We want a high-voltage digital micro servo under our own brand, to steer 1/12 pan cars. Racers in this class run on anything from one lithium cell to two, and they notice slow steering, a vague centre and extra weight. It would be made for us under contract, about 10,000 a year, so it has to go together without hand fitting. It sells near the top of the market: cost matters, but less than units coming back broken.

At 8.2 V we need 0.81 N m at stall, 0.2 N m held continuously, and 60 degrees in 0.071 s. It must run on anything from 3.7 to 8.4 V. Steering needs at least 60 degrees each way, with under 1.5 degrees of free play at the horn. Horn arms are 15 mm or longer. Keep it under 20 g with its lead, and within 44 mm long over the mounts, 13.5 mm wide and 35 mm high to the tip of the output.

The output takes standard horns: 25-tooth 5.9 mm spline, M2.5 screw. The plug is the usual three-way one for 0.64 mm pins at 2.54 pitch, and the receiver sits up to 100 mm away. Some chassis stand the servo upright, on four open-ended 4.4 mm holes at 34 x 5.6 mm. Others lay it on its side, on 2.5 mm holes 33.8 mm apart. One servo has to do both, and owners should be able to get rid of the flat mounts if they're in the way. Expect carpet dust but no water, -10 to +60 C, hard knocks, a 1 m drop and vibration of 0.04 g²/Hz. Owners should be able to open it with a small screwdriver and replace worn moving parts.

# The design

The speed and the stall torque between them fix the drive. Sixty degrees in 0.071 s is 845 deg/s, or 141 rpm. A coreless motor of 10 x 12 mm is rated at 30,000 rpm and 2.3 A stalled on 8.4 V, so it gives 8.4 V / 3,142 rad/s = 2.67 mN m per ampere. At 8.2 V it runs at 29,300 rpm and stalls at 2.25 A and 6.0 mN m. The speed therefore allows a ratio of at most 29,300 / 141 = 208. If each of four meshes passes 90 %, the torque asks for 0.81 / (0.0060 x 0.66), which is about 206. That window is too narrow: some 0.15 ohm in lead, plug and bridge cuts the current to 2.16 A, and even 208:1 then gives only 2.16 x 2.67 x 208 x 0.66 = 792 mN m. So I specify the motor with a winding that is as fast but stalls at 2.6 A on 8.4 V. Behind the same 0.15 ohm it draws 2.4 A on 8.2 V and gives 6.4 mN m, and the sums allow any ratio from 192 to 208, before friction and starting cost speed.

An iron-cored motor of the same size would be cheaper, but it turns its laminations too, and at this ratio rotor inertia counts some 40,000 times at the horn. A brushless motor needs a three-phase bridge and rotor sensing on a board that has to fit in a 12 mm case. I stay with the coreless motor and its two terminals.

**Folding the train between the mounting holes**

The upright holes leave 34 - 4.4 = 29.6 mm between them for the body. Four stages with an axis each would put the motor 6.75 + 3 x 5.7 = 23.9 mm from the output. With the motor's 5 mm radius and the output gear's 5.2 mm, that makes 34 mm before any wall. So the train folds back on itself: the first and third gears share a middle pin, and the second gear turns directly above the motor pinion. Output to motor is then 12.45 mm, and the body is 27 mm long.

The second gear could instead run loose round the output shaft and save a bearing place. But that shaft is 3.4 mm thick there. A module 0.2 pinion round it, with 0.3 mm of wall, needs about 22 teeth where mine has 11, and that stage would lose half its ratio.

The stages are 10:47, 12:45, 11:46 and 12:33, which multiply to 203:1, inside that window. Each gear lies above the one that drives it, so they drop on one after another.

The last mesh sets the width. At a pitch radius of 4.95 mm, 0.81 N m is 164 N on the teeth. With module 0.3, a 2.7 mm face and a form factor of about 0.32, the root sees 164 / (2.7 x 0.3 x 0.32) = 630 MPa. That rules out plastic, brass and aluminium. As the middle pin bends, one end of the teeth takes more, by my estimate up to about 1,170 MPa. Hardened 420 stainless, which I take to yield at 1,200, would just cover it and leave nothing for a knock. So the four large gears are of 4605 steel, hardened to yield at about 1,480 MPa. It can rust, but inside the case it runs in grease, the bare spline is oiled before packing, and no water is expected. Module 0.2 would raise all this by half, so only the first three meshes use it. The third of them carries 64 / 0.9 = 71 N on a 1.55 mm face, as it also drives the last mesh's losses, and its roots see 71 / (1.55 x 0.2 x 0.32) = 716 MPa before any bending of the pin, whose share there is still to be worked out. The output gear is 10.32 mm over its tips; with 0.15 mm of room and about 0.7 mm of wall on each side, the case comes to 12.1 mm.

A thicker middle pin would help the teeth, but the first pinion's roots lie at a radius of 1.01 mm. A 1.5 mm pin leaves 0.25 mm of steel under them; a 1.8 mm pin would leave 0.1. The second pinion is smaller still, so I make it solid with its shaft and run it in a brass tower below and a brass bush in the roof.

At 10,000 a year I have the four large gears metal injection moulded in one piece each. Hobbing would mean separate wheels and pinions, because a hob can't run out past a pinion that ends against its wheel, and then a press joint on a very small diameter. After hardening, the shaft seats are ground. The bores of the first and third gears are broached before hardening and gauged after it, and some will be rejected. The motor pinion is bought hobbed.

**A roof that holds two shafts**

The tooth force along the line of action is 164 / cos 20° = 174 N. It acts 8.35 mm above the middle of the lower output bearing, out of a span of 11.25 mm, so the upper bearing takes 129 N and the lower one 45. A 15 mm horn arm adds 54 N, which the overhang turns into 72 N at the upper bearing if the link pulls at the middle of the spline, and 80 N at its tip: about 210 N with the link square to the arm, against a static rating of 218 for a 6 x 10 x 2.5 bearing. The lower one is 3 x 7 x 3, rated at 112 N. A plain bush could carry the load at the top, but it needs running clearance and wears where the driver feels it.

Beside the upper bearing, the middle pin pushes the roof sideways with about 160 N. Between the two seats there is only 6.75 - 4.995 - 1.19 = 0.565 mm of plastic. A cross rib therefore ties the pin's boss to both side walls, and the top case is gated through a disc in the shaft hole, so that no weld line falls in that web.

The case is glass-filled PBT in three mouldings. Milled aluminium would be stiffer, but nearly twice as heavy for its volume, and would cost far more machine time. The middle case carries a gear deck 1.6 mm thick, with gears above and motor, sensor and board below. A two-part case with a loose gear plate would add one more fit to every gear centre. Moulding alone doesn't hold these centres, so the top and middle cases each have their gear seats and their half of the register cut in one set-up.

The top case has the upright lugs, 2 mm thick. The middle case has four ears for flat mounting, each with a groove at its root where it can be cut off.

**Sensing, stopping and wiring**

The output's lower end is a D that pushes into a potentiometer under the deck, with no coupling to add play. End angles are set in the controller. Behind them a lug under the output gear meets two posts on the deck at 90 degrees each way. At stall it presses with 0.81 / 0.00418 = 194 N on about 2.8 mm², or 70 MPa, so the posts are tied to the deck and the side wall.

The winding has 8.4 / 2.6 = 3.23 ohm, so a stall held to 2.3 A puts 17 W into a very small can. The controller cuts back to 0.6 A after one second, which leaves 1.2 W and 0.6 x 2.67 x 133 = 213 mN m at the horn.

Motor and potentiometer are soldered straight through the board, so the only wires inside are the short ends of the lead. Two foam cushions press the board against four seats. The flat three-wire lead leaves through a rubber grommet and has about 127 mm free to the plug.

Assembly starts with the middle case. Lower bearing, bush, tower and pin are pressed in from above; motor and sensor are bonded in from below, then the board is soldered. The gears are greased and stacked, and the top slides on with its bearing and bushes. Four 1.2 x 20 screws from below clamp all three case parts and bite 3.4 mm into the top. The shafts only slip into the top, so an owner takes out four screws and lifts it off to change gears.

**Against the brief**

- Stall torque: to be tested. At 2.4 A the motor gives 2.4 x 2.67 x 133 = 852 mN m at the horn. That rests on 90 % per mesh, and on a winding that the motor's maker must still confirm. With the link square, the upper bearing stands little more than 0.81 N m, so the controller limits the current to 2.3 A, which is 2.3 x 2.67 x 133 = 817 mN m by the sum, and a test trims the limit to give 0.81 N m.
- Speed: not shown, to be tested. Free running alone takes 0.069 s of the 0.071, with little left for acceleration. The start from rest must be worked out from the rotor's inertia, and ratio or winding changed if it costs more than 2 ms.
- 0.2 N m held: 0.21 by the sum; winding and board temperature to be tested.
- 3.7 to 8.4 V: the rails are chosen for it, but the circuit isn't on the modelled board yet; to be tested. Torque and speed fall with the voltage.
- Travel: met, 90 degrees each way to the stops against 60.
- Free play: the meshes give 0.4 degrees, and pins and journals bring it to about 0.7. At the wide end of the tolerances I expect about 1. To be tested.
- Horn arms: missed at 15 mm away from centre. With the link square to the arm the upper bearing just passes, with about 210 N on 218, if the link pulls no higher than the spline's tip. At 60 degrees the same torque doubles the pull, and the bearing sees up to 129 + 160 = 289 N. It needs a higher static rating. A 10 mm arm would exceed the present one even at centre.
- Mass: missed by the sum, to be tested. The target is 18.1 g, but a rough sum comes to about 20.6 g, over the limit: case 6.1, large gears 5.0, motor 4.5, lead 1.1 and the rest 3.9. At least a gram must come out of the case and the output shaft; what each can spare has to be worked out.
- Size: met, 39.7 x 12.1 x 31.7 mm on 44 x 13.5 x 35.
- Spline, horn screw, plug, lead length and both hole patterns: met, with 25 teeth on 5.9 mm, M2.5, 2.54 pitch, 127 mm for 100, and holes of 4.4 at 34 x 5.6 and 2.5 at 33.8. The flat-mount ears lie 2.2 mm under the upright lugs, so a thicker support there needs them cut off.
- Removable flat mounts and opening with a screwdriver: met, by a groove in each ear and four PH00 screws.
- Replacing worn moving parts: missed in part. The four large gears lift out, but the bearings are pressed in, and the motor and potentiometer are bonded and soldered. The top and middle cases are therefore sold as spares with these fitted, the middle one with board and lead too; the second will cost much of a new servo. Whether that is enough is the buyer's to say, and still open; if not, bearings, motor and sensor need fixings that undo.
- Assembly without hand fitting: to be tested. The seats are cut and the gear bores gauged beforehand.
- Dust: to be tested. The case joints have stepped lips, but the shaft has an open 0.15 mm gap and no seal. If dust gets through, the boss needs one.
- Temperature, knocks, drop and vibration: to be tested. A knock through the steering can load the last mesh beyond stall. In 420 stainless its teeth would have almost no margin there; in 4605 they take 0.81 x 1,480 / 1,170 = 1.02 N m. That is only a quarter more than stall, so I still expect hard knocks to bend them. The upper bearing passes its static rating sooner, at 0.81 x 218 / 210 = 0.84 N m with a 15 mm arm square to its link, so knocks may dent its races too. The bearing must be made stronger in any case, and the teeth too unless the buyer confirms that a servo saver always takes the knocks; tests must then show whether it is enough.
- Cost: not costed. Grinding, broaching and cutting the seats are where it goes.

Some weak spots stay open. Tooth flanks see over 2,000 MPa at stall by estimate, so stall must stay brief, and their life has to be worked out. Stalled on a hard stop, the lower bearing reaches about 1.3 times its static rating; the controller's end angles should keep that rare, but a stronger bearing or a higher stop is needed. There is no brake, so the steering goes limp without power.

**A gram too heavy, and bearings too weak**

The lighter case and output shaft aren't in the model that follows. That gram, the output bearings, the last two meshes, the start-up time, the board's circuit, the buyer's word on spares and the motor maker's word on the winding hold up its release; the spares themselves need only be ready when sales start.

design.py (build123d, millimetres) builds the pieces and their assembly, and ends with product, the parts list, where each made piece names the folder of its shop programs. Its other words: bodies: what moves as one, the first standing still; joins: how the copies of a body hold; joints: a tree, each at 0 in the pose drawn; stops: copies that meet at the end of a range; couples: gears, screws, belts and cables; cables: drawn only; order: each copy with the way it comes from, and how far; show: about six seconds of the product at work; part_of: the larger machine; yearly: how many are made in a year; spec: the ratings, loads, sizes and flows of such a product; drives: what moves each axis; tolerances: datums, sizes and fits that matter, by piece. Part 1 of 2:

FILE: design.py
"""High-voltage digital micro servo for 1/12 pan cars: coreless motor, four metal spur stages, three-part moulded case."""
import math

from build123d import *


# Case outside
LENGTH, WIDTH, HEIGHT = 27, 12.1, 27.7
CORNER = 0.8
DRAFT = 0.6  # degrees
LEAN = math.tan(math.radians(DRAFT))
LOW_SEAM, TOP_SEAM = 4.3, 18.1
BEVEL_X, BEVEL_Z, BEVEL_BLEND, ROOF_EDGE = 10, 25.5, 1.5, 0.75
BOSS_Z, BOSS_R, BOSS_FOOT_Z, BOSS_FOOT_R, BOSS_EDGE = 28.2, 5.45, 25.5, 5.9, 0.4
LUG_SPAN, LUG_Z, LUG_T, LUG_BLEND = 37.6, 20.3, 2, 0.5
LUG_HOLE, LUG_PITCH, LUG_GAUGE, LUG_MOUTH = 4.4, 34, 5.6, 2.8
EAR_TIP, EAR_Z, EAR_T, EAR_ROOT_R = 19.85, 8.4, 2.1, 0.5
EAR_NOSE_X, EAR_NOSE_Z, EAR_HEEL = 18.2, 15.1, 1.3
EAR_HOLE, EAR_PITCH, EAR_HOLE_Z = 2.5, 33.8, 13.2
GROOVE_X, GROOVE_W, GROOVE_DEPTH, GROOVE_Z = 14.1, 0.6, 0.5, 8.9  # an ear that isn't wanted is cut off here
NOTCH, NOTCH_Z = 2.6, 1.5
LABEL_X, LABEL_L, LABEL_W, LABEL_R = 4.8, 10.2, 8.3, 1
SEAL_D, SEAL_Z, FILM = 10, 5.5, 0.1

# Case inside
WALL, FLOOR = 1, 0.9
ROOM_R = WIDTH / 2 - WALL
LIP_R, LIP_BORE_R, LIP_H, LIP_PLAY, LIP_CHAMFER = 5.45, 4.85, 0.7, 0.02, 0.25  # the register between middle and top case, cut with the seats
LOW_LIP_Y, LOW_LIP_H, LOW_LIP_L, LOW_LIP_W = 5.55, 0.6, 20, 5
SCREW_INSET = 1.35
SCREW_X, SCREW_Y = LENGTH / 2 - SCREW_INSET, WIDTH / 2 - SCREW_INSET
SCREW_D, SCREW_L, SCREW_PITCH, SCREW_HEAD_D, SCREW_HEAD_H = 1.2, 20, 0.4, 2.1, 0.6
SCREW_HOLE, SCREW_PILOT, SCREW_PILOT_Z = 1.35, 1, 22.3
POST_R, LEDGE_R, RIB_T = 1.45, 2.4, 0.8
DECK_Z = 16.8
PIN_BOSS_R, CROSS_RIB_Z, RIB_ROOT_R = 2.1, 24, 0.4
POCKET_Z, POCKET_WALL, POCKET_WEB = 7, 0.95, 9
POT_Z, POT_RIB_X, POT_RIB_Z, FINGER_Y = 12.3, 2, 9.9, 4.2
GEAR_ROOM = 0.15  # round the tips of a wheel, and between gears that pass over each other at the worst of their end play
END_PLAY, GREASE = 0.1, 0.05  # over the topmost gear of a stack, and under each gear

# Fits, on the diameter
PIN_PLAY, JOURNAL_PLAY, PILOT_PLAY, GLUE_PLAY, RIB_PLAY, UNIT_PLAY = 0.01, 0.005, 0.04, 0.15, 0.1, 0.06
GRIP, BUSH_GRIP, TOWER_GRIP = 0.01, 0.02, 0.04  # interference of bearings, middle pin and motor pinion; of the brass in the cases, 0.8 % of its diameter
EDGE, LEAD_IN = 0.1, 0.3

# Gear train, 20 degree involutes, 203:1; each gear lies above the one that drives it, so they go on one by one
FINE, COARSE = 0.2, 0.3  # modules
SHIFT, ROOT_FILLET = 0.3, 0.38  # in modules; the pinions gain the shift that the wheels lose, so the centres are standard
FAST_BACKLASH, SLOW_BACKLASH = 0.04, 0.02  # in each of the first two meshes, and of the last two; 0.7 degrees in all at the output, with the pins' play
MOTOR_PINION_N, FIRST_WHEEL_N = 10, 47
FIRST_PINION_N, SECOND_WHEEL_N = 12, 45
SECOND_PINION_N, THIRD_WHEEL_N = 11, 46
THIRD_PINION_N, OUTPUT_N = 12, 33
OUTPUT_X = -(LENGTH - WIDTH) / 2
MIDDLE_X = OUTPUT_X + COARSE * (THIRD_PINION_N + OUTPUT_N) / 2
MOTOR_X = MIDDLE_X + FINE * (MOTOR_PINION_N + FIRST_WHEEL_N) / 2
FIRST_FACE, SECOND_FACE, THIRD_FACE, OUTPUT_FACE = 0.6, 0.7, 1.55, 2.7
FIRST_L, SECOND_L, THIRD_L = 3.1, 2.9, 4.55  # over wheel and pinion
WEB_R, WEB_W, THIRD_DISH, OUTPUT_DISH = 2.8, 1.2, 0.3, 1.6  # a ring cored out under a thick wheel evens its section, or hides the gate's mark

# Pin, bushes and the second gear's shaft
PIN_D, MIDDLE_PIN_L = 1.5, 11
BUSH_FLANGE_T, BUSH_FLANGE_W = 0.2, 0.3
DECK_SEAT_D, DECK_SEAT_H = 3, 1.1
ROOF_SEAT_D, ROOF_SEAT_H = 2.38, 1.9
DECK_BUSH_L, ROOF_BUSH_L = DECK_SEAT_H - END_PLAY, 1.55  # shanks; in the roof only the end chamfer passes the seat's reamed length
TOWER_D, TOWER_H, TOWER_SEAT_D, TOWER_SPIGOT_L = 6, 2.2, 5, 1.5
TOWER_FLAT, TOWER_ROOM_D, TOWER_ROOM_H, TOWER_BORE = 0.8, 3, 1.2, 1
SECOND_HUB_D, SECOND_HUB_H, SECOND_FOOT_L, SECOND_JOURNAL_L = 2.2, 0.1, 1, 2.2

# Heights in the gear room, from the deck up
MOTOR_PINION_Z, MOTOR_PINION_L = 16.4, 1.45
MIDDLE_PIN_Z = DECK_Z - DECK_SEAT_H
FIRST_Z = DECK_Z + BUSH_FLANGE_T + GREASE
SECOND_Z = DECK_Z + TOWER_H + GREASE + SECOND_HUB_H
THIRD_Z = FIRST_Z + FIRST_L + GREASE
OUTPUT_Z = THIRD_Z + THIRD_FACE + END_PLAY + GEAR_ROOM
MIDDLE_BOSS_Z = THIRD_Z + THIRD_L + END_PLAY + BUSH_FLANGE_T
SECOND_BOSS_Z = SECOND_Z + SECOND_L + SECOND_JOURNAL_L + END_PLAY - ROOF_SEAT_H  # the seat's floor takes the shaft's end

# Output shaft: 25-tooth 5.9 mm servo spline (Futaba pattern) with an M2.5 horn screw
SPLINE_N, SPLINE_D, SPLINE_MODULE, SPLINE_ANGLE, SPLINE_L, SPLINE_Z, SPLINE_CHAMFER = 25, 5.9, 0.225, 30, 3.5, 31.7, 0.3
HORN_THREAD, HORN_PITCH, HORN_THREAD_L, HORN_DRILL_L, HORN_MOUTH = 2.5, 0.45, 5, 6, 2.9
UPPER_BEARING, UPPER_BEARING_Z = (6, 10, 2.5), 25
LOWER_BEARING, LOWER_BEARING_Z = (3, 7, 3), 13.5
RING, RELIEF = 0.4, 0.15  # a shoulder touches one ring, and stands back from the other
COLLAR_D, STEM_D = 6.8, 3.4  # shoulders for the two inner rings; the stem passes down beside the first and third wheels
JOURNAL_D, LOWER_JOURNAL_D = UPPER_BEARING[0] - JOURNAL_PLAY, LOWER_BEARING[0] - JOURNAL_PLAY
STEM_Z = LOWER_BEARING_Z + LOWER_BEARING[2]
DRIVE_D, DRIVE_FLAT, DRIVE_Z = 2.5, 0.75, 10.2  # the D-shaped end that turns the potentiometer; its flat is measured from the axis
SWING, STOP_LUG_ANGLE = 90, 30
STOP_LUG_R, STOP_LUG_H = LIP_BORE_R - GEAR_ROOM, OUTPUT_Z - DECK_Z - GEAR_ROOM  # the lug swings inside the lip, just over the deck
STOP_BORE_R, STOP_R, STOP_POST_X, STOP_POST_H = 3.65, 4.95, 4.4, 2.8  # the two posts that stop the lug; the lower bearing passes between them

# Electrics
MOTOR_D, MOTOR_L, MOTOR_Z, MOTOR_SHAFT, MOTOR_NOSE_D, MOTOR_NOSE_H = 10, 12, 3.2, 1, 3.5, 1
PEG_X, PEG_D, PEG_H, PEG_HOLE = 3.7, 0.9, 0.7, 1.1  # a peg under the deck lets the motor seat one way only, with its terminals over their holes
TERMINAL_D, TERMINAL_END_Z, TERMINAL_Y, TERMINAL_HOLE = 0.6, 1.5, 3.5, 0.9
UNDER_DECK = MOTOR_Z + MOTOR_L
TOWER_NOSE_D, TOWER_NOSE_H = MOTOR_NOSE_D + PIN_PLAY, UNDER_DECK + MOTOR_NOSE_H + END_PLAY - (DECK_Z - TOWER_SPIGOT_L)
POT_SIDE, POT_L, POT_H, POT_PILOT_D, POT_PILOT_H = 7, 8.5, 3, 4.5, 0.7
POT_ROTOR_D, POT_ROTOR_PLAY, POT_FLAT_GRIP = 3.7, 0.04, 0.03  # the rotor's bore is clear at the sides, so it springs oval on the flat
POT_PIN_X, POT_PIN_PITCH, POT_PIN_D, POT_HOLE = OUTPUT_X + 4.55, 1.5, 0.5, 0.8
BOARD_L, BOARD_W, BOARD_T, BOARD_Z, BOARD_R = 20.8, 9.6, 0.8, 2.1, 0.5
BOARD_TOP = BOARD_Z + BOARD_T
LEAD_PAD_X, LEAD_PAD_PITCH = -8.8, 1.6
PAD_L, PAD_W, PAD_T = 9, 4.5, 0.4
CUSHION_L, CUSHION_W, CUSHION_T = 2, 4.4, 1.6  # squeezed by a quarter, two of them hold the board up on its four seats
CUSHION_X = (BOARD_L - CUSHION_L) / 2

# Lead, grommet and plug: JR pattern, 2.54 pitch for 0.64 square pins
WIRE_D, LEAD_Z = 1.25, 3.55
LEAD_SQUEEZE = 0.25  # the grommet's slot is this much under the lead all along, and the lead is bonded in it
SLEEVE_L, SLEEVE_W, SLEEVE_H, SLEEVE_R = 6.1, 5.4, 2.9, 0.4
WAIST_W, WAIST_H, WAIST_SQUEEZE = 4.8, 2.3, 0.3  # the notch in the case; closing it squeezes the grommet onto the lead
FLANGE_W, FLANGE_H, FLANGE_T = 6, 2.9, 0.9
PLUG_L, PLUG_W, PLUG_H, PLUG_GRIP_L, PLUG_GRIP_W, PLUG_PITCH = 14, 7.5, 2.6, 5, 7.9, 2.54
PLUG_CELL, PLUG_NOSE, PLUG_ENTRY = 1.9, 0.8, 1
LATCH_ROOT, LATCH_TIP, LATCH_W, WINDOW_END, WINDOW_DEPTH = 5.2, 8.4, 1.4, 10.6, 0.45
CONTACT_W, CONTACT_H, CONTACT_T = 1.7, 1.6, 0.2
PLUG_AT, PLUG_YAW, PLUG_DIP, PLUG_ROLL = (28.5, -25.4, 6.35), 73, 11, 50
# The lead's middle wire: x, y, z and the roll of the flat lead about it
LEAD_WAY = [(-24.8, -1.5, 3.5, 40), (-32.7, -2.8, 3.3, 75), (-39.3, -6.5, 3, 75), (-41.9, -12.3, 2.7, 75), (-40, -19.1, 2.4, 85),
            (-34.4, -24.5, 2.2, 90), (-26, -28.5, 2.1, 100), (-17, -32.3, 2, 95), (-10, -37.5, 2, 75), (-3, -44.8, 2, 75),
            (1.8, -50.2, 2.1, 85), (6.5, -51.8, 2.3, 105), (11.2, -48.3, 2.8, 115), (17.2, -41.7, 3.9, 120), (22.3, -35.6, 5, 125),
            (25.4, -31.4, 5.7, 125)]

STANDING = (Align.CENTER, Align.CENTER, Align.MIN)
HANGING = (Align.CENTER, Align.CENTER, Align.MAX)
FROM_X = (Align.MIN, Align.CENTER, Align.CENTER)


def level(z):
    return Plane.XY.offset(z)


def polar(r, degrees):
    return r * math.cos(math.radians(degrees)), r * math.sin(math.radians(degrees))


def corners():
    """The four case screws."""
    return GridLocations(2 * SCREW_X, 2 * SCREW_Y, 2, 2)


def lead_in(bore, size=EDGE, down=False):
    """Chamfers the mouth of a bore that runs up from the current locations, or down from them."""
    Cone(bore / 2 + size, bore / 2, size, rotation=(180 * down, 0, 0), align=STANDING, mode=Mode.SUBTRACT)


def tip_d(module, teeth, shift):
    return module * (teeth + 2 + 2 * shift)


def gear_outline(module, teeth, shift, backlash, root_fillet=ROOT_FILLET, pressure=20, outside=None):
    """Involute teeth 2.25 modules deep with filleted roots, the first one on +x. Each gear gives up half of its mesh's backlash."""
    angle, pitch_r, fillet_r = math.radians(pressure), module * teeth / 2, module * root_fillet
    base_r, root_r = pitch_r * math.cos(angle), pitch_r - module * (1.25 - shift)
    tip_r, foot_r = (outside or tip_d(module, teeth, shift)) / 2, math.sqrt(root_r * (root_r + 2 * fillet_r))
    involute = lambda a: math.tan(a) - a
    at_base = (math.pi / 2 + 2 * shift * math.tan(angle) - backlash / 2 / module) / teeth + involute(angle)
    half = lambda r: math.degrees(at_base - involute(math.acos(min(base_r / r, 1))))
    start_r, step = max(base_r, foot_r), 360 / teeth
    at_root = half(foot_r) + math.degrees(math.asin(fillet_r / (root_r + fillet_r)))
    edges = []
    for mid in (k * step for k in range(teeth)):
        for side in (-1, 1):
            on_flank = lambda r: Vector(polar(r, mid + side * half(r)))
            edges.append(Edge.make_three_point_arc(*map(on_flank, (start_r, (start_r + tip_r) / 2, tip_r))))
            if start_r > foot_r:
                edges.append(Edge.make_line(on_flank(foot_r), on_flank(start_r)))
            if fillet_r:
                edges.append(Edge.make_tangent_arc(on_flank(foot_r), -on_flank(foot_r), polar(root_r, mid + side * at_root)))
        edges.append(Edge.make_three_point_arc(*[polar(tip_r, mid + side * half(tip_r)) for side in (-1, 0, 1)]))
        edges.append(Edge.make_three_point_arc(*[polar(root_r, mid + a) for a in (at_root, step / 2, step - at_root)]))
    return Face(Wire(edges))


def sector(inner_r, outer_r, start, end):
    """Part of a ring, between two angles."""
    ring = [[polar(r, a) for a in (start, (start + end) / 2, end)] for r in (inner_r, outer_r)]
    return Face(Wire([*(Edge.make_three_point_arc(*arc) for arc in ring), *(Edge.make_line(ring[0][k], ring[1][k]) for k in (0, 2))]))


def gear_room(radius):
    """The round-ended plan of the gear room."""
    with BuildSketch() as plan:
        SlotCenterToCenter(-2 * OUTPUT_X, 2 * radius)
    return plan.sketch


def corner_posts(radius):
    """The plan of four posts that stand that far round the screws and run out into the corners."""
    with BuildSketch() as plan:
        with GridLocations(LENGTH, WIDTH, 2, 2):
            RectangleRounded(LENGTH - 2 * (SCREW_X - radius), WIDTH - 2 * (SCREW_Y - radius), radius)
    return plan.sketch


def lower_room(post_r):
    """The plan of the room under the deck, between the corner posts."""
    with BuildSketch() as plan:
        Rectangle(LENGTH - 2 * WALL, WIDTH - 2 * WALL)
        add(corner_posts(post_r), mode=Mode.SUBTRACT)
    return plan.sketch


def low_lips(play=0):
    """The plan that the lips between middle case and cover are cut from."""
    with BuildSketch() as plan:
        Rectangle(LOW_LIP_L + 2 * play, 2 * (LOW_LIP_Y + play))
        with Locations((LENGTH / 4, 0)):
            Rectangle(LENGTH / 2 - WIDTH + 2 * (LOW_LIP_Y + play), LOW_LIP_W + 2 * play)
    return plan.sketch


def make_top_case():
    bore, outside, width = UPPER_BEARING
    seat_top, ceiling = UPPER_BEARING_Z + width, HEIGHT - WALL
    with BuildPart() as case:
        with BuildSketch(level(LUG_Z)) as plan:
            RectangleRounded(LENGTH, WIDTH, CORNER)
        extrude(amount=HEIGHT - LUG_Z, taper=DRAFT)
        with BuildSketch(Plane.XZ) as side:
            Polygon((0, LUG_Z), (LENGTH / 2, LUG_Z), (LENGTH / 2, BEVEL_Z), (BEVEL_X, HEIGHT), (0, HEIGHT), align=None)
            mirror(about=Plane.YZ)
            fillet(side.vertices().group_by(Axis.Y)[-1], BEVEL_BLEND)
        extrude(amount=WIDTH, both=True, mode=Mode.INTERSECT)
        roof = case.faces().filter_by(lambda f: f.normal_at().Z > 0.5)
        fillet([e for e in roof.edges() if sum(e in f.edges() for f in roof) == 1], ROOF_EDGE)
        extrude(plan.sketch, amount=TOP_SEAM - LUG_Z, taper=DRAFT)
        # Boss round the output shaft
        with BuildSketch(Plane.XZ) as boss:
            with Locations((OUTPUT_X, 0)):
                Polygon((0, BOSS_FOOT_Z), (BOSS_FOOT_R, BOSS_FOOT_Z), (BOSS_R, BOSS_Z), (0, BOSS_Z), align=None)
            fillet(boss.vertices().group_by(Axis.Y)[-1].sort_by(Axis.X)[-1], BOSS_EDGE)
        revolve(axis=Axis((OUTPUT_X, 0, 0), (0, 0, 1)))
        # Upright lugs, each with two open holes and a blend into the end wall
        with BuildSketch(level(LUG_Z)):
            RectangleRounded(LUG_SPAN, WIDTH, CORNER)
            with GridLocations(LUG_PITCH, LUG_GAUGE, 2, 2):
                Circle(LUG_HOLE / 2, mode=Mode.SUBTRACT)
            with GridLocations(LUG_SPAN, LUG_GAUGE, 2, 2):
                Rectangle(LUG_SPAN - LUG_PITCH, LUG_MOUTH, mode=Mode.SUBTRACT)
        extrude(amount=LUG_T, taper=DRAFT)
        with BuildSketch(Plane.XZ):
            with Locations((LENGTH / 2 - LEAN * (LUG_T + LUG_BLEND), LUG_Z + LUG_T)):
                with Locations((-CORNER, 0)):
                    Rectangle(CORNER + LUG_BLEND, LUG_BLEND, align=Align.MIN)
                with Locations((LUG_BLEND, LUG_BLEND)):
                    Circle(LUG_BLEND, mode=Mode.SUBTRACT)
            mirror(about=Plane.YZ)
        extrude(amount=WIDTH / 2 - CORNER / 2, both=True)
        # Gear room, its ceiling one wall under the roof
        with BuildPart(mode=Mode.SUBTRACT):
            with BuildSketch(level(TOP_SEAM)):
                add(gear_room(ROOM_R + RELIEF / 2))
            extrude(amount=HEIGHT - TOP_SEAM, taper=DRAFT)
            with BuildSketch(Plane.XZ):
                Polygon((-LENGTH / 2, TOP_SEAM), (LENGTH / 2, TOP_SEAM), (LENGTH / 2, BEVEL_Z - 1.3 * WALL), (BEVEL_X - WALL / 2, ceiling),
                        (OUTPUT_X, ceiling), (OUTPUT_X, MIDDLE_BOSS_Z), (-LENGTH / 2, MIDDLE_BOSS_Z), align=None)
            extrude(amount=WIDTH, both=True, mode=Mode.INTERSECT)
        # Bearing housing and two bosses, tied by ribs to each other and to the walls
        with BuildSketch(level(MIDDLE_BOSS_Z)):
            with Locations((OUTPUT_X, 0)):
                Circle(outside / 2 + RIB_T)
            with Locations((MIDDLE_X, 0)):
                Circle(PIN_BOSS_R)
                Rectangle(RIB_T, WIDTH - WALL)
            with Locations(((MIDDLE_X + MOTOR_X) / 2, 0)):
                Rectangle(MOTOR_X - MIDDLE_X, RIB_T)
        extrude(amount=ceiling - MIDDLE_BOSS_Z)
        flanks = case.faces().filter_by(Axis.X).filter_by_position(Axis.X, MIDDLE_X - RIB_T, MIDDLE_X + RIB_T)
        fillet(flanks.edges().filter_by_position(Axis.Z, MIDDLE_BOSS_Z + EDGE, HEIGHT), RIB_ROOT_R)
        with Locations((MOTOR_X, 0, ceiling)):
            Cone(PIN_BOSS_R - LEAN * (ceiling - SECOND_BOSS_Z), PIN_BOSS_R, ceiling - SECOND_BOSS_Z, align=HANGING)
            Box(RIB_T, WIDTH - WALL, ceiling - CROSS_RIB_Z, align=HANGING)
        # Room for the output gear, bearing seat and shaft hole
        room_r, seat_r = tip_d(COARSE, OUTPUT_N, -SHIFT) / 2 + GEAR_ROOM, (outside - GRIP) / 2
        with BuildSketch(Plane.XZ):
            with Locations((OUTPUT_X, 0)):
                Polygon((0, TOP_SEAM), (room_r + LEAN * (MIDDLE_BOSS_Z - TOP_SEAM), TOP_SEAM), (room_r, MIDDLE_BOSS_Z),
                        (seat_r + EDGE, MIDDLE_BOSS_Z), (seat_r, MIDDLE_BOSS_Z + LEAD_IN), (seat_r, seat_top),
                        (outside / 2 - RING, seat_top), (outside / 2 - RING, seat_top + EDGE), (bore / 2 + RELIEF, seat_top + EDGE),
                        (bore / 2 + RELIEF, BOSS_Z), (0, BOSS_Z), align=None)
        revolve(axis=Axis((OUTPUT_X, 0, 0), (0, 0, 1)), mode=Mode.SUBTRACT)
        # Rebate for the deck's lip, seats for the bushes and pilots for the screws
        with BuildSketch(level(TOP_SEAM)):
            add(gear_room(LIP_R + LIP_PLAY))
        extrude(amount=LIP_H + END_PLAY, mode=Mode.SUBTRACT)
        with Locations((MIDDLE_X, 0, MIDDLE_BOSS_Z), (MOTOR_X, 0, SECOND_BOSS_Z)):
            Cylinder(ROOF_SEAT_D / 2, ROOF_SEAT_H, align=STANDING, mode=Mode.SUBTRACT)
        with Locations((0, 0, TOP_SEAM)), corners():
            Cylinder(SCREW_PILOT / 2, SCREW_PILOT_Z - TOP_SEAM, align=STANDING, mode=Mode.SUBTRACT)
            lead_in(SCREW_PILOT, (SCREW_HOLE - SCREW_PILOT) / 2)
    return case.part


def make_middle_case():
    first_room = tip_d(FINE, FIRST_WHEEL_N, -SHIFT) / 2 + GEAR_ROOM
    seat_r = (LOWER_BEARING[1] - GRIP) / 2
    with BuildPart() as case:
        with BuildSketch(level(EAR_Z)):
            RectangleRounded(LENGTH, WIDTH, CORNER)
        extrude(amount=LOW_SEAM - EAR_Z, taper=DRAFT)
        # Four ears for flat mounting, cut from one side profile
        with BuildSketch(Plane.XZ):
            Polygon((0, EAR_Z), (EAR_TIP - EAR_HEEL, EAR_Z), (EAR_TIP, EAR_Z + EAR_HEEL), (EAR_TIP - LEAN * (EAR_NOSE_Z - EAR_Z - EAR_HEEL), EAR_NOSE_Z),
                    (EAR_NOSE_X, TOP_SEAM), (0, TOP_SEAM), align=None)
            with Locations((EAR_PITCH / 2, EAR_HOLE_Z)):
                Circle(EAR_HOLE / 2, mode=Mode.SUBTRACT)
            mirror(about=Plane.YZ)
        extrude(amount=WIDTH / 2, both=True)
        with BuildSketch(level(EAR_Z)):
            with GridLocations(2 * LENGTH, 0, 2, 1):
                RectangleRounded(LENGTH, WIDTH - 2 * EAR_T, EAR_ROOT_R)
        extrude(amount=TOP_SEAM - EAR_Z, taper=-DRAFT, mode=Mode.SUBTRACT)
        with BuildSketch(level(GROOVE_Z)):
            with GridLocations(2 * GROOVE_X, WIDTH, 2, 2):
                Rectangle(GROOVE_W, 2 * GROOVE_DEPTH)
        extrude(amount=TOP_SEAM - GROOVE_Z, mode=Mode.SUBTRACT)
        # Lips that locate the top case and the cover
        with BuildSketch(level(TOP_SEAM)):
            add(gear_room(LIP_R))
        extrude(amount=LIP_H)
        chamfer(case.faces().sort_by(Axis.Z)[-1].edges(), LIP_CHAMFER)
        with BuildSketch(level(LOW_SEAM)):
            add(low_lips())
            add(lower_room(POST_R), mode=Mode.SUBTRACT)
        extrude(amount=-LOW_LIP_H)
        # Gear deck, and on it two posts; the stop lug meets them low down, where deck and side wall both back them
        with BuildSketch(level(DECK_Z)):
            add(gear_room(LIP_BORE_R))
        extrude(amount=TOP_SEAM + LIP_H - DECK_Z, mode=Mode.SUBTRACT)
        post_face = 180 - SWING - STOP_LUG_ANGLE / 2
        with BuildPart():
            with BuildSketch(level(DECK_Z)):
                with Locations((OUTPUT_X, 0)):
                    Circle(STOP_R + LEAN * STOP_POST_H)
                    Rectangle(STOP_POST_X, 2 * (STOP_R + LEAN * STOP_POST_H), align=(Align.MIN, Align.CENTER))
            extrude(amount=STOP_POST_H, taper=DRAFT)
            with BuildSketch(level(DECK_Z)):
                with Locations((OUTPUT_X, 0)):
                    add(sector(STEM_D / 2, LIP_R, post_face, 360 - post_face))
            extrude(amount=STOP_POST_H, mode=Mode.SUBTRACT)
        for x, radius in ((OUTPUT_X, STOP_BORE_R), (MIDDLE_X, first_room)):
            with Locations((x, 0, DECK_Z)):
                Cone(radius, radius + LEAN * STOP_POST_H, STOP_POST_H, align=STANDING, mode=Mode.SUBTRACT)
        # Room under the deck, less the motor's pocket, the lower bearing's housing and the sensor's ribs
        with BuildPart(mode=Mode.SUBTRACT):
            with BuildSketch(level(LOW_SEAM)):
                Rectangle(LENGTH - 2 * WALL, WIDTH - 2 * WALL)
            extrude(amount=UNDER_DECK - LOW_SEAM, taper=DRAFT)
            with BuildSketch(level(LOW_SEAM)):
                add(corner_posts(POST_R))
            extrude(amount=UNDER_DECK - LOW_SEAM, taper=-DRAFT, mode=Mode.SUBTRACT)
            with Locations((MOTOR_X, 0, POCKET_Z)):
                Cone(MOTOR_D / 2 + POCKET_WALL, MOTOR_D / 2 + POCKET_WALL + LEAN * (UNDER_DECK - POCKET_Z), UNDER_DECK - POCKET_Z, align=STANDING, mode=Mode.SUBTRACT)
            with BuildSketch(level(POCKET_Z)):
                with Locations((MOTOR_X, 0)):
                    Rectangle(POCKET_WEB, WIDTH)
            extrude(amount=UNDER_DECK - POCKET_Z, taper=-DRAFT, mode=Mode.SUBTRACT)
            with BuildSketch(level(POT_Z)):
                with Locations((OUTPUT_X, 0)):
                    Circle(LOWER_BEARING[1] / 2 + WALL)
                with Locations((OUTPUT_X + POT_RIB_X + RIB_T / 2, 0)):
                    Rectangle(WIDTH, WIDTH, align=(Align.MAX, Align.CENTER))
            extrude(amount=UNDER_DECK - POT_Z, mode=Mode.SUBTRACT)
            with Locations((OUTPUT_X, 0, POT_RIB_Z)), GridLocations(2 * POT_RIB_X, POT_SIDE + RIB_PLAY + 2 * WALL, 2, 2):
                Box(RIB_T, 2 * WALL, UNDER_DECK - POT_RIB_Z, align=STANDING, mode=Mode.SUBTRACT)
        with Locations((MOTOR_X, 0, LOW_SEAM - LOW_LIP_H)):
            pocket_h = UNDER_DECK - LOW_SEAM + LOW_LIP_H
            Cone((MOTOR_D + GLUE_PLAY) / 2 + LEAN * pocket_h, (MOTOR_D + GLUE_PLAY) / 2, pocket_h, align=STANDING, mode=Mode.SUBTRACT)
        with Locations((MOTOR_X + PEG_X, 0, UNDER_DECK)):
            Cylinder(PEG_D / 2, PEG_H, align=HANGING)
        # Four ribs on the walls end in fingers, on which the board seats
        lip_z = LOW_SEAM - LOW_LIP_H
        for x, rib_top in ((OUTPUT_X - POT_RIB_X, POT_RIB_Z), (MOTOR_X + (POCKET_WEB - RIB_T) / 2, POCKET_Z)):
            finger_t = RIB_T - 2 * LEAN * (rib_top - lip_z)
            with BuildSketch(level(lip_z)):
                with Locations((x, 0)), GridLocations(0, FINGER_Y + ROOM_R + RELIEF, 1, 2):
                    Rectangle(finger_t, ROOM_R + RELIEF - FINGER_Y)
            extrude(amount=rib_top - lip_z, taper=-DRAFT)
            with Locations((x, 0, lip_z)), GridLocations(0, FINGER_Y + ROOM_R - RELIEF, 1, 2):
                Box(finger_t, ROOM_R - RELIEF - FINGER_Y, lip_z - BOARD_TOP, align=HANGING)
        # Seats for the lower bearing, the sensor's pilot, the bush and the tower, all cut from above in one set-up; screw holes
        pilot_r = (POT_PILOT_D + PILOT_PLAY) / 2
        with BuildSketch(Plane.XZ):
            with Locations((OUTPUT_X, 0)):
                Polygon((0, POT_Z), (pilot_r + LEAD_IN, POT_Z), (pilot_r, POT_Z + LEAD_IN), (pilot_r, LOWER_BEARING_Z - RELIEF),
                        (seat_r - RING, LOWER_BEARING_Z - RELIEF), (seat_r - RING, LOWER_BEARING_Z), (seat_r, LOWER_BEARING_Z),
                        (seat_r, DECK_Z - LEAD_IN), (seat_r + EDGE, DECK_Z), (0, DECK_Z), align=None)
        revolve(axis=Axis((OUTPUT_X, 0, 0), (0, 0, 1)), mode=Mode.SUBTRACT)
        for x, seat_d, depth in ((MIDDLE_X, DECK_SEAT_D, DECK_SEAT_H), (MOTOR_X, TOWER_SEAT_D, DECK_Z - UNDER_DECK)):
            with Locations((x, 0, DECK_Z)):
                Cylinder(seat_d / 2, depth, align=HANGING, mode=Mode.SUBTRACT)
                lead_in(seat_d, down=True)
        with BuildSketch(level(LOW_SEAM)):
            with corners():
                Circle(SCREW_HOLE / 2)
        extrude(amount=TOP_SEAM - LOW_SEAM, mode=Mode.SUBTRACT)
        with Locations((-LENGTH / 2, 0, LEAD_Z)):
            Box(3 * WALL, WAIST_W, WAIST_H, mode=Mode.SUBTRACT)
    return case.part


def make_bottom_cover():
    ledge_z = BOARD_Z - END_PLAY
    with BuildPart() as cover:
        with BuildSketch(level(LOW_SEAM)):
            RectangleRounded(LENGTH, WIDTH, CORNER)
        extrude(amount=-LOW_SEAM, taper=DRAFT)
        # Notches for the screw heads
        with BuildSketch():
            with GridLocations(LENGTH, WIDTH, 2, 2):
                RectangleRounded(2 * NOTCH, 2 * NOTCH, NOTCH - SCREW_INSET)
        extrude(amount=NOTCH_Z, mode=Mode.SUBTRACT)
        # Tray with four ledges for the board, rebates, screw holes and the grommet's notch
        with BuildSketch(level(ledge_z)):
            add(lower_room(POST_R))
        extrude(amount=LOW_SEAM - ledge_z, mode=Mode.SUBTRACT)
        with BuildSketch(level(FLOOR)):
            add(lower_room(LEDGE_R))
        extrude(amount=ledge_z - FLOOR, mode=Mode.SUBTRACT)
        with BuildSketch(level(LOW_SEAM)):
            add(low_lips(END_PLAY / 2))
        extrude(amount=-LOW_LIP_H - END_PLAY, mode=Mode.SUBTRACT)
        with BuildSketch(level(NOTCH_Z)):
            with corners():
                Circle(SCREW_HOLE / 2)
        extrude(amount=LOW_SEAM - NOTCH_Z, mode=Mode.SUBTRACT)
        with Locations((-LENGTH / 2, 0, LEAD_Z)):
            Box(3 * WALL, WAIST_W, WAIST_H, mode=Mode.SUBTRACT)
    return cover.part


def dish(depth):
    """Cores a ring out of the underside of a wheel that stands on z = 0."""
    with BuildSketch(Plane.XZ) as section:
        with Locations((WEB_R, 0)):
            Trapezoid(WEB_W, depth, 85, align=(Align.CENTER, Align.MIN))
    revolve(section.sketch, axis=Axis.Z, mode=Mode.SUBTRACT)


def drive_section(diameter, flat):
    """The D of the output's lower end and of the sensor's rotor."""
    with BuildSketch() as section:
        Circle(diameter / 2)
        split(bisect_by=Plane.YZ.offset(flat), keep=Keep.BOTTOM)
    return section.sketch


def make_output_gear():
    """Gear, shaft and spline in one piece; z = 0 is the wheel's underside."""
    up = lambda z: z - OUTPUT_Z
    top, spline_from, collar, stem_end, drive_from = up(SPLINE_Z), up(SPLINE_Z - SPLINE_L), up(UPPER_BEARING_Z - RELIEF), up(STEM_Z), up(LOWER_BEARING_Z - LEAD_IN)
    with BuildPart() as gear:
        with BuildSketch(level(spline_from)):
            add(gear_outline(SPLINE_MODULE, SPLINE_N, 0, 0, 0, SPLINE_ANGLE, SPLINE_D))
        extrude(amount=SPLINE_L)
        with BuildSketch(Plane.XZ):
            Polygon((JOURNAL_D / 2, top), (SPLINE_D / 2 - SPLINE_CHAMFER, top), (JOURNAL_D / 2, top - SPLINE_CHAMFER - (JOURNAL_D - SPLINE_D) / 2), align=None)
        revolve(axis=Axis.Z, mode=Mode.SUBTRACT)
        # The spline's gaps run out just over the boss
        with Locations((0, 0, spline_from)):
            Cone(SPLINE_D / 2 - GREASE, SPLINE_D / 2 - 2 * SPLINE_CHAMFER, 2 * SPLINE_CHAMFER, align=STANDING)
        # Lower journal, stem, collar and upper journal; the flatted end for the sensor
        with BuildSketch(Plane.XZ):
            Polygon((0, drive_from), (LOWER_JOURNAL_D / 2 - 2 * EDGE, drive_from), (LOWER_JOURNAL_D / 2, drive_from + LEAD_IN), (LOWER_JOURNAL_D / 2, stem_end),
                    (STEM_D / 2, stem_end), (STEM_D / 2 - LEAN * stem_end, -RELIEF), (STEM_D / 2 + LEAD_IN, 0), (COLLAR_D / 2, 0), (COLLAR_D / 2, collar),
                    (JOURNAL_D / 2, collar), (JOURNAL_D / 2, spline_from - LEAD_IN), (SPLINE_D / 2, spline_from), (0, spline_from), align=None)
        revolve(axis=Axis.Z)
        with BuildSketch(level(drive_from)):
            add(drive_section(DRIVE_D, DRIVE_FLAT))
        extrude(amount=up(DRIVE_Z) - drive_from)
        chamfer(gear.faces().sort_by(Axis.Z)[0].edges(), LEAD_IN)
        with BuildSketch():
            add(gear_outline(COARSE, OUTPUT_N, -SHIFT, SLOW_BACKLASH))
        extrude(amount=OUTPUT_FACE)
        dish(OUTPUT_DISH)
        # Stop lug, a rib on the stem, backed by the teeth that never mesh
        with BuildSketch(level(-STOP_LUG_H)):
            add(sector(STEM_D / 2 - EDGE, STOP_LUG_R, 180 - STOP_LUG_ANGLE / 2, 180 + STOP_LUG_ANGLE / 2))
        extrude(amount=STOP_LUG_H + OUTPUT_FACE)
        with Locations((0, 0, top)):
            CounterSinkHole(HORN_THREAD / 2, HORN_MOUTH / 2, HORN_THREAD_L, 90)
            Cylinder((HORN_THREAD - HORN_PITCH) / 2, HORN_DRILL_L, align=HANGING, mode=Mode.SUBTRACT)
    return gear.part


def make_first_gear():
    """A thin wheel under its pinion; it runs on the middle pin."""
    with BuildPart() as gear:
        with BuildSketch():
            add(gear_outline(FINE, FIRST_WHEEL_N, -SHIFT, FAST_BACKLASH))
        extrude(amount=FIRST_FACE)
        with BuildSketch():
            add(gear_outline(FINE, FIRST_PINION_N, SHIFT, FAST_BACKLASH))
        extrude(amount=FIRST_L)
        Hole((PIN_D + PIN_PLAY) / 2)
        lead_in(PIN_D + PIN_PLAY, LEAD_IN)
    return gear.part


def make_second_gear():
    """Wheel and pinion are solid with their shaft, whose journals run in the tower and in a bush of the roof."""
    with BuildPart() as gear:
        with BuildSketch():
            add(gear_outline(FINE, SECOND_WHEEL_N, -SHIFT, FAST_BACKLASH))
        extrude(amount=SECOND_FACE)
        with BuildSketch():
            add(gear_outline(FINE, SECOND_PINION_N, SHIFT, SLOW_BACKLASH))
        extrude(amount=SECOND_L)
        Cylinder((PIN_D - PIN_PLAY) / 2, SECOND_L + SECOND_JOURNAL_L, align=STANDING)
        chamfer(gear.faces().sort_by(Axis.Z)[-1].edges(), LEAD_IN)
        Cylinder(SECOND_HUB_D / 2, SECOND_HUB_H, align=HANGING)
        Cylinder((TOWER_BORE - PIN_PLAY) / 2, SECOND_HUB_H + SECOND_FOOT_L, align=HANGING)
        chamfer(gear.faces().sort_by(Axis.Z)[0].edges(), RELIEF)
    return gear.part


def make_third_gear():
    """A wheel under a coarse pinion; it runs on the middle pin, over the first gear."""
    with BuildPart() as gear:
        with BuildSketch():
            add(gear_outline(FINE, THIRD_WHEEL_N, -SHIFT, SLOW_BACKLASH))
        extrude(amount=THIRD_FACE)
        with BuildSketch():
            add(gear_outline(COARSE, THIRD_PINION_N, SHIFT, SLOW_BACKLASH), rotation=180 / THIRD_PINION_N)
        extrude(amount=THIRD_L)
        dish(THIRD_DISH)
        Hole((PIN_D + PIN_PLAY) / 2)
        lead_in(PIN_D + PIN_PLAY, LEAD_IN)
    return gear.part


def flanged_bush(seat_d, shank_l, bore):
    """The flange stands on z = 0 and is the gears' thrust face; the shank stops short of its seat's floor."""
    with BuildPart() as bush:
        Cylinder(seat_d / 2 + BUSH_FLANGE_W, BUSH_FLANGE_T, align=STANDING)
        Cylinder((seat_d + BUSH_GRIP) / 2, shank_l, align=HANGING)
        chamfer(bush.faces().sort_by(Axis.Z)[0].edges(), 2 * EDGE)
        with Locations((0, 0, BUSH_FLANGE_T)):
            CounterSinkHole(bore / 2, bore / 2 + LEAD_IN, counter_sink_angle=90)
    return bush.part


def make_deck_bush():
    """The middle pin is pressed into it, and so stands square."""
    return flanged_bush(DECK_SEAT_D, DECK_BUSH_L, PIN_D - GRIP)


def make_pin_bush():
    """In the roof: it slips over the middle pin or the second gear's journal."""
    return flanged_bush(ROOF_SEAT_D, ROOF_BUSH_L, PIN_D + JOURNAL_PLAY)


def make_gear_tower():
    """It centres the motor's nose, covers the motor pinion and carries the second gear on the same axis; its shoulder is z = 0."""
    with BuildPart() as tower:
        Cylinder(TOWER_D / 2, TOWER_H, align=STANDING)
        Cylinder((TOWER_SEAT_D + TOWER_GRIP) / 2, TOWER_SPIGOT_L, align=HANGING)
        chamfer(tower.faces().sort_by(Axis.Z)[0].edges(), 2 * EDGE)
        with Locations(Plane((0, 0, -TOWER_SPIGOT_L), z_dir=(0, 0, -1))):
            CounterBoreHole(TOWER_ROOM_D / 2, TOWER_NOSE_D / 2, TOWER_NOSE_H, TOWER_SPIGOT_L + TOWER_ROOM_H)
        with Locations((0, 0, -TOWER_SPIGOT_L)):
            lead_in(TOWER_NOSE_D, 2 * EDGE)
        with Locations((0, 0, TOWER_H)):
            CounterSinkHole(TOWER_BORE / 2, TOWER_BORE / 2 + RELIEF, counter_sink_angle=90)
        # The flat lets the first wheel pass down, and opens the window for its mesh
        with Locations((-TOWER_FLAT, 0, 0)):
            Box(TOWER_D, TOWER_D, TOWER_H, align=(Align.MAX, Align.CENTER, Align.MIN), mode=Mode.SUBTRACT)
    return tower.part


def make_grommet():
    """Along x; the case's end face is x = 0."""
    with BuildPart() as grommet:
        with BuildSketch(Plane.YZ):
            RectangleRounded(SLEEVE_W, SLEEVE_H, SLEEVE_R)
        extrude(amount=-SLEEVE_L)
        with BuildSketch(Plane.YZ):
            Rectangle(WAIST_W, WAIST_H + WAIST_SQUEEZE)
        extrude(amount=WALL)
        with BuildSketch(Plane.YZ.offset(WALL)):
            RectangleRounded(FLANGE_W, FLANGE_H, SLEEVE_R)
        extrude(amount=FLANGE_T)
        with BuildSketch(Plane.YZ):
            SlotOverall(3 * WIRE_D - LEAD_SQUEEZE, WIRE_D - LEAD_SQUEEZE)
        extrude(amount=SLEEVE_L, both=True, mode=Mode.SUBTRACT)
    return grommet.part


def make_board():
    with BuildPart() as board:
        with BuildSketch():
            RectangleRounded(BOARD_L, BOARD_W, BOARD_R)
            with Locations((MOTOR_X, -TERMINAL_Y), (MOTOR_X, TERMINAL_Y)):
                Circle(TERMINAL_HOLE / 2, mode=Mode.SUBTRACT)
            with Locations((POT_PIN_X, 0)), GridLocations(0, POT_PIN_PITCH, 1, 3):
                Circle(POT_HOLE / 2, mode=Mode.SUBTRACT)
        extrude(amount=BOARD_T)
    return board.part


def make_insulating_pad():
    with BuildPart() as pad:
        with BuildSketch():
            RectangleRounded(PAD_L, PAD_W, LABEL_R)
        extrude(amount=PAD_T)
    return pad.part


def make_board_cushion():
    with BuildPart() as cushion:
        with BuildSketch():
            RectangleRounded(CUSHION_L, CUSHION_W, BOARD_R)
        extrude(amount=CUSHION_T)
    return cushion.part


def make_top_label():
    with BuildPart() as label:
        with BuildSketch():
            RectangleRounded(LABEL_L, LABEL_W, LABEL_R)
        extrude(amount=FILM)
    return label.part


def make_round_label():
    with BuildPart() as label:
        Cylinder(SEAL_D / 2, FILM, align=STANDING)
    return label.part


# Bought parts

def make_motor_can():
    """The rear face is z = 0; two terminals stand under it, and the front face has a locating hole."""
    with BuildPart() as can:
        Cylinder(MOTOR_D / 2, MOTOR_L, align=STANDING)
        fillet(can.edges().group_by(Axis.Z)[-1], RING)
        Cylinder(MOTOR_NOSE_D / 2, MOTOR_L + MOTOR_NOSE_H, align=STANDING)
        chamfer(can.edges().group_by(Axis.Z)[-1], EDGE)
        with Locations((PEG_X, 0, MOTOR_L)):
            Hole(PEG_HOLE / 2, PEG_H + LEAD_IN)
        with Locations((0, -TERMINAL_Y), (0, TERMINAL_Y)):
            Cylinder(TERMINAL_D / 2, MOTOR_Z - TERMINAL_END_Z, align=HANGING)
        with Locations((0, 0, WALL)):
            Cylinder((MOTOR_SHAFT + UNIT_PLAY) / 2, MOTOR_L + MOTOR_NOSE_H, align=STANDING, mode=Mode.SUBTRACT)
    return can.part


def make_motor_shaft():
    with BuildPart() as shaft:
        with Locations((0, 0, WALL + END_PLAY)):
            Cylinder(MOTOR_SHAFT / 2, MOTOR_PINION_Z + MOTOR_PINION_L - MOTOR_Z - WALL - END_PLAY, align=STANDING)
        chamfer(shaft.edges().group_by(Axis.Z)[-1], EDGE)
    return shaft.part


def make_motor_pinion():
    with BuildPart() as gear:
        with BuildSketch():
            add(gear_outline(FINE, MOTOR_PINION_N, SHIFT, FAST_BACKLASH), rotation=180 / MOTOR_PINION_N)
        extrude(amount=MOTOR_PINION_L)
        Hole((MOTOR_SHAFT - GRIP) / 2)
        lead_in(MOTOR_SHAFT - GRIP)
    return gear.part


def make_potentiometer_body():
    """The mounting face is z = 0; three pins at the long end reach down through the board."""
    with BuildPart() as body:
        with BuildSketch():
            with Locations(((POT_L - POT_SIDE) / 2, 0)):
                RectangleRounded(POT_L, POT_SIDE, CORNER)
        extrude(amount=-POT_H)
        Cylinder(POT_PILOT_D / 2, POT_PILOT_H, align=STANDING)
        with Locations((POT_PIN_X - OUTPUT_X, 0, -POT_H)), GridLocations(0, POT_PIN_PITCH, 1, 3):
            Cylinder(POT_PIN_D / 2, POT_Z - POT_H - TERMINAL_END_Z, align=HANGING)
        chamfer(body.edges().group_by(Axis.Z)[0], RELIEF)
        with Locations((0, 0, RING - POT_H)):
            Cylinder((POT_ROTOR_D + UNIT_PLAY) / 2, POT_H + POT_PILOT_H, align=STANDING, mode=Mode.SUBTRACT)
    return body.part


def make_potentiometer_rotor():
    """A hollow acetal rotor with a funnelled D-bore, into which the output's end is pushed."""
    length = POT_PILOT_H + POT_H - RING - GREASE
    with BuildPart() as rotor:
        with BuildSketch(level(POT_PILOT_H)):
            Circle(POT_ROTOR_D / 2)
            with Locations((POT_ROTOR_PLAY / 2, 0)):
                add(drive_section(DRIVE_D + POT_ROTOR_PLAY, DRIVE_FLAT - POT_FLAT_GRIP - POT_ROTOR_PLAY / 2), mode=Mode.SUBTRACT)
        extrude(amount=-length)
        chamfer(rotor.faces().sort_by(Axis.Z)[-1].inner_wires()[0].edges(), LEAD_IN)
    return rotor.part


def inner_ring(bore, outside, width):
    with BuildPart() as ring:
        Cylinder(bore / 2 + RING, width, align=STANDING)
        Cylinder(bore / 2, width, align=STANDING, mode=Mode.SUBTRACT)
    return ring.part


def outer_ring(bore, outside, width):
    with BuildPart() as ring:
        Cylinder(outside / 2, width, align=STANDING)
        chamfer(ring.edges().filter_by(GeomType.CIRCLE), EDGE)
        Cylinder(bore / 2 + RING + UNIT_PLAY, width, align=STANDING, mode=Mode.SUBTRACT)
        with Locations((0, 0, 0), (0, 0, width)):
            Cylinder(outside / 2 - RING, 2 * RELIEF, mode=Mode.SUBTRACT)
    return ring.part


def make_upper_bearing_inner_ring():
    return inner_ring(*UPPER_BEARING)


def make_upper_bearing_outer_ring():
    return outer_ring(*UPPER_BEARING)


def make_lower_bearing_inner_ring():
    return inner_ring(*LOWER_BEARING)


def make_lower_bearing_outer_ring():
    return outer_ring(*LOWER_BEARING)


def make_middle_pin():
    with BuildPart() as pin:
        Cylinder(PIN_D / 2, MIDDLE_PIN_L, align=STANDING)
        chamfer(pin.edges().filter_by(GeomType.CIRCLE), 2 * EDGE)
    return pin.part


def make_case_screw():
    """The head bears on z = 0 and the shank points to -z."""
    with BuildPart() as screw:
        Cylinder(SCREW_HEAD_D / 2, SCREW_HEAD_H, align=STANDING)
        fillet(screw.edges().group_by(Axis.Z)[-1], SCREW_HEAD_H / 2)
        Cylinder(SCREW_D / 2, SCREW_L, align=HANGING)
        chamfer(screw.edges().group_by(Axis.Z)[0], 2 * EDGE)
        with BuildSketch(level(SCREW_HEAD_H)):
            Rectangle(SCREW_D, SCREW_D / 4)
            Rectangle(SCREW_D / 4, SCREW_D)
        extrude(amount=EDGE - SCREW_HEAD_H, mode=Mode.SUBTRACT)
    return screw.part


def make_plug_housing():
    """Along +x from the face where the wires go in; the latches are on top."""
    with BuildPart() as plug:
        Box(PLUG_L, PLUG_W, PLUG_H, align=FROM_X)
        Box(PLUG_GRIP_L, PLUG_GRIP_W, PLUG_H, align=FROM_X)
        # Two chamfers key it in the receiver
        chamfer(plug.edges().filter_by(Axis.X).group_by(Axis.Z)[0].filter_by(lambda e: e.center().X > PLUG_GRIP_L), RING)
        with GridLocations(0, PLUG_PITCH, 1, 3):
            Box(PLUG_L - PLUG_NOSE, PLUG_CELL, CONTACT_H + EDGE, align=FROM_X, mode=Mode.SUBTRACT)
            Box(PLUG_L, PLUG_ENTRY, PLUG_ENTRY, align=FROM_X, mode=Mode.SUBTRACT)
        with BuildSketch(level(PLUG_H / 2)):
            with Locations(((LATCH_TIP + WINDOW_END) / 2, 0)):
                Rectangle(WINDOW_END - LATCH_TIP, PLUG_W)
            with Locations(((LATCH_ROOT + LATCH_TIP) / 2, 0)), GridLocations(0, PLUG_PITCH, 1, 3), GridLocations(0, (PLUG_CELL + LATCH_W) / 2, 1, 2):
                Rectangle(LATCH_TIP - LATCH_ROOT, (PLUG_CELL - LATCH_W) / 2)
        extrude(amount=-WINDOW_DEPTH - EDGE, mode=Mode.SUBTRACT)
        # The barb under each latch stands behind its contact's box
        roof = (CONTACT_H + EDGE) / 2
        for k in (-1, 0, 1):
            with BuildSketch(Plane.XZ.offset(k * PLUG_PITCH)):
                Polygon((LATCH_TIP - 3 * RING, roof), (LATCH_TIP, roof - RING), (LATCH_TIP, roof), align=None)
            extrude(amount=LATCH_W / 2, both=True)
    return plug.part


def make_plug_contact():
    """A crimp socket, in the housing's coordinates: box, channel, wire barrel and insulation barrel."""
    box_from, floor = LATCH_TIP + EDGE, -CONTACT_H / 2
    with BuildPart() as contact:
        with BuildSketch(Plane.YZ.offset(PLUG_L - PLUG_NOSE)):
            RectangleRounded(CONTACT_W, CONTACT_H, CONTACT_T)
            Rectangle(CONTACT_W - 2 * CONTACT_T, CONTACT_H - 2 * CONTACT_T, mode=Mode.SUBTRACT)
        extrude(amount=LATCH_ROOT + PLUG_NOSE + WALL - PLUG_L)
        with Locations((box_from, 0, floor + CONTACT_H / 2 + RING)):
            Box(box_from - LATCH_ROOT, CONTACT_W, CONTACT_H / 2, align=(Align.MAX, Align.CENTER, Align.MIN), mode=Mode.SUBTRACT)
        with Locations((WALL, 0, floor + CONTACT_T / 2)):
            Box(LATCH_TIP, PLUG_ENTRY, CONTACT_T, align=FROM_X)
        with BuildSketch(Plane.YZ.offset(WALL)):
            Circle(CONTACT_H / 2)
            Circle(WIRE_D / 2, mode=Mode.SUBTRACT)
        extrude(amount=CONTACT_H)
        with BuildSketch(Plane.YZ.offset(PLUG_GRIP_L - CONTACT_H)):
            with Locations((0, floor + PLUG_ENTRY / 2)):
                RectangleRounded(LATCH_W, PLUG_ENTRY, RING)
        extrude(amount=CONTACT_H)
    return contact.part

PLUG = Location(PLUG_AT) * Rot(Z=PLUG_YAW) * Rot(Y=PLUG_DIP) * Rot(X=PLUG_ROLL)

if __name__ == "__main__":
    bush, cushion, screw, contact = make_pin_bush(), make_board_cushion(), make_case_screw(), make_plug_contact()
    assembly = Compound(children=[
        Location((0, 0, 0)) * make_middle_case(),  # Middle case-1
        Location((0, 0, 0)) * make_top_case(),  # Top case-1
        Location((0, 0, 0)) * make_bottom_cover(),  # Bottom cover-1
        Location((OUTPUT_X, 0, OUTPUT_Z)) * make_output_gear(),  # Output gear-1
        Location((OUTPUT_X, 0, UPPER_BEARING_Z)) * make_upper_bearing_inner_ring(),  # Upper bearing inner ring-1
        Location((OUTPUT_X, 0, UPPER_BEARING_Z)) * make_upper_bearing_outer_ring(),  # Upper bearing outer ring-1
        Location((OUTPUT_X, 0, LOWER_BEARING_Z)) * make_lower_bearing_inner_ring(),  # Lower bearing inner ring-1
        Location((OUTPUT_X, 0, LOWER_BEARING_Z)) * make_lower_bearing_outer_ring(),  # Lower bearing outer ring-1
        Location((MIDDLE_X, 0, THIRD_Z)) * make_third_gear(),  # Third gear-1
        Location((MOTOR_X, 0, SECOND_Z)) * make_second_gear(),  # Second gear-1
        Location((MIDDLE_X, 0, FIRST_Z)) * make_first_gear(),  # First gear-1
        Location((MOTOR_X, 0, MOTOR_PINION_Z)) * make_motor_pinion(),  # Motor pinion-1
        Location((MIDDLE_X, 0, MIDDLE_PIN_Z)) * make_middle_pin(),  # Middle pin-1
        Location((MIDDLE_X, 0, DECK_Z)) * make_deck_bush(),  # Deck bush-1
        Location((MOTOR_X, 0, DECK_Z)) * make_gear_tower(),  # Gear tower-1
        Location((MIDDLE_X, 0, MIDDLE_BOSS_Z), (180, 0, 0)) * bush,  # Pin bush-1
        Location((MOTOR_X, 0, SECOND_BOSS_Z), (180, 0, 0)) * bush,  # Pin bush-2
        Location((MOTOR_X, 0, MOTOR_Z)) * make_motor_can(),  # Motor can-1
        Location((MOTOR_X, 0, MOTOR_Z)) * make_motor_shaft(),  # Motor shaft-1
        Location((OUTPUT_X, 0, POT_Z)) * make_potentiometer_body(),  # Potentiometer body-1
        Location((OUTPUT_X, 0, POT_Z)) * make_potentiometer_rotor(),  # Potentiometer rotor-1
        Location((0, 0, BOARD_Z)) * make_board(),  # Board-1
        Location((MOTOR_X, 0, BOARD_TOP)) * make_insulating_pad(),  # Insulating pad-1
        *[Location((x, 0, FLOOR)) * cushion for x in (-CUSHION_X, CUSHION_X)],  # Board cushion
        Location((-LENGTH / 2, 0, LEAD_Z)) * make_grommet(),  # Grommet-1
        *[Location((x, y, NOTCH_Z), (180, 0, 0)) * screw for x in (-SCREW_X, SCREW_X) for y in (-SCREW_Y, SCREW_Y)],  # Case screw
        Location((LABEL_X, 0, HEIGHT)) * make_top_label(),  # Top label-1
        Location((LENGTH / 2, 0, SEAL_Z), (0, 90, 0)) * make_round_label(),  # Round label-1
        PLUG * make_plug_housing(),  # Plug housing-1
        *[PLUG * Location((0, k * PLUG_PITCH, 0)) * contact for k in (-1, 0, 1)],  # Plug contact
    ])


def lead_wire(k):
    """The way of one wire of the flat lead, from its pad through the grommet to its contact; k is -1, 0 or 1."""
    out, into_plug = (-1, 0, 0), (PLUG * Location((1, 0, 0))).position - PLUG.position
    way = [["case", (LEAD_PAD_X, k * LEAD_PAD_PITCH, LEAD_Z), out], ["case", (-LENGTH / 2 + WALL + FLANGE_T, k * WIRE_D, LEAD_Z), out],
           ["case", (-LENGTH / 2 - SLEEVE_L, k * WIRE_D, LEAD_Z), out]]
    spine = [Vector(-LENGTH / 2 - SLEEVE_L, 0, LEAD_Z), *(Vector(row[:3]) for row in LEAD_WAY), PLUG.position]
    for before, here, after, (*_, roll) in zip(spine, spine[1:], spine[2:], LEAD_WAY):
        heading = ((after - here).normalized() + (here - before).normalized()).normalized()
        right = heading.cross(Vector(0, 0, 1)).normalized()
        across, up = polar(k * WIRE_D, roll)
        way.append(["case", here + right * across + right.cross(heading) * up, heading])
    return way + [["case", (PLUG * Location((x, k * PLUG_PITCH, 0))).position, into_plug] for x in (0, PLUG_GRIP_L - CONTACT_H)]


def reamed(x, z, diameter):
    """A seat that sets the distance of two gears."""
    return {"at": [x, 0, z], "d": diameter, "size": "H7", "position": SEAT_POSITION}


def centred(z, diameter):
    """A bore of a brass piece, cut in one chucking with the shank that locates it."""
    return {"at": [0, 0, z], "d": diameter, "size": "H7", "position": BORE_POSITION}


def bush_bore(seat_d, bore):
    return {"datums": [[(seat_d + BUSH_GRIP) / 2, 0, -LEAD_IN]], "features": [centred(-LEAD_IN, bore)]}


def spindle(name, x, z):
    return {"name": name, "type": "hinge", "on": "case", "moves": name, "at": [x, 0, z], "axis": [0, 0, 1]}


UP, DOWN = [0, 0, 1], [0, 0, -1]
SEAT_POSITION, BORE_POSITION = 0.02, 0.02  # diameters of the zones
GEAR_BORE_BAND = [-0.005, 0.016]  # gauged after hardening; at its wide end the output has 1 degree of play
MOTOR = "coreless motor 10 x 12, shaft 1, locating hole, 8.4 V, 30000 rpm, 2.6 A stalled"
POTENTIOMETER = "servo potentiometer 7 mm, 5k linear, 220 degrees, hollow rotor for a D-shaft 2.5 x 2, long pins"
UPPER, LOWER = "ball bearing MR106, 6 x 10 x 2.5", "ball bearing 683ZZ, 3 x 7 x 3"
SERVO_PLUG = "servo plug, JR pattern, 3 way, 2.54 pitch, gilt crimp sockets, 3 A"
CASE = {"material": "PBT-GF30", "finish": "#262626 plastic"}
STEEL = {"material": "steel 4605", "finish": "steel"}
BRASS = {"material": "brass C360", "finish": "brass"}
FOAM = {"material": "foam", "finish": "black foam"}

product = {
    "name": "High-voltage digital micro servo",
    "yearly": 10000,
    "part_of": "radio-controlled model car",
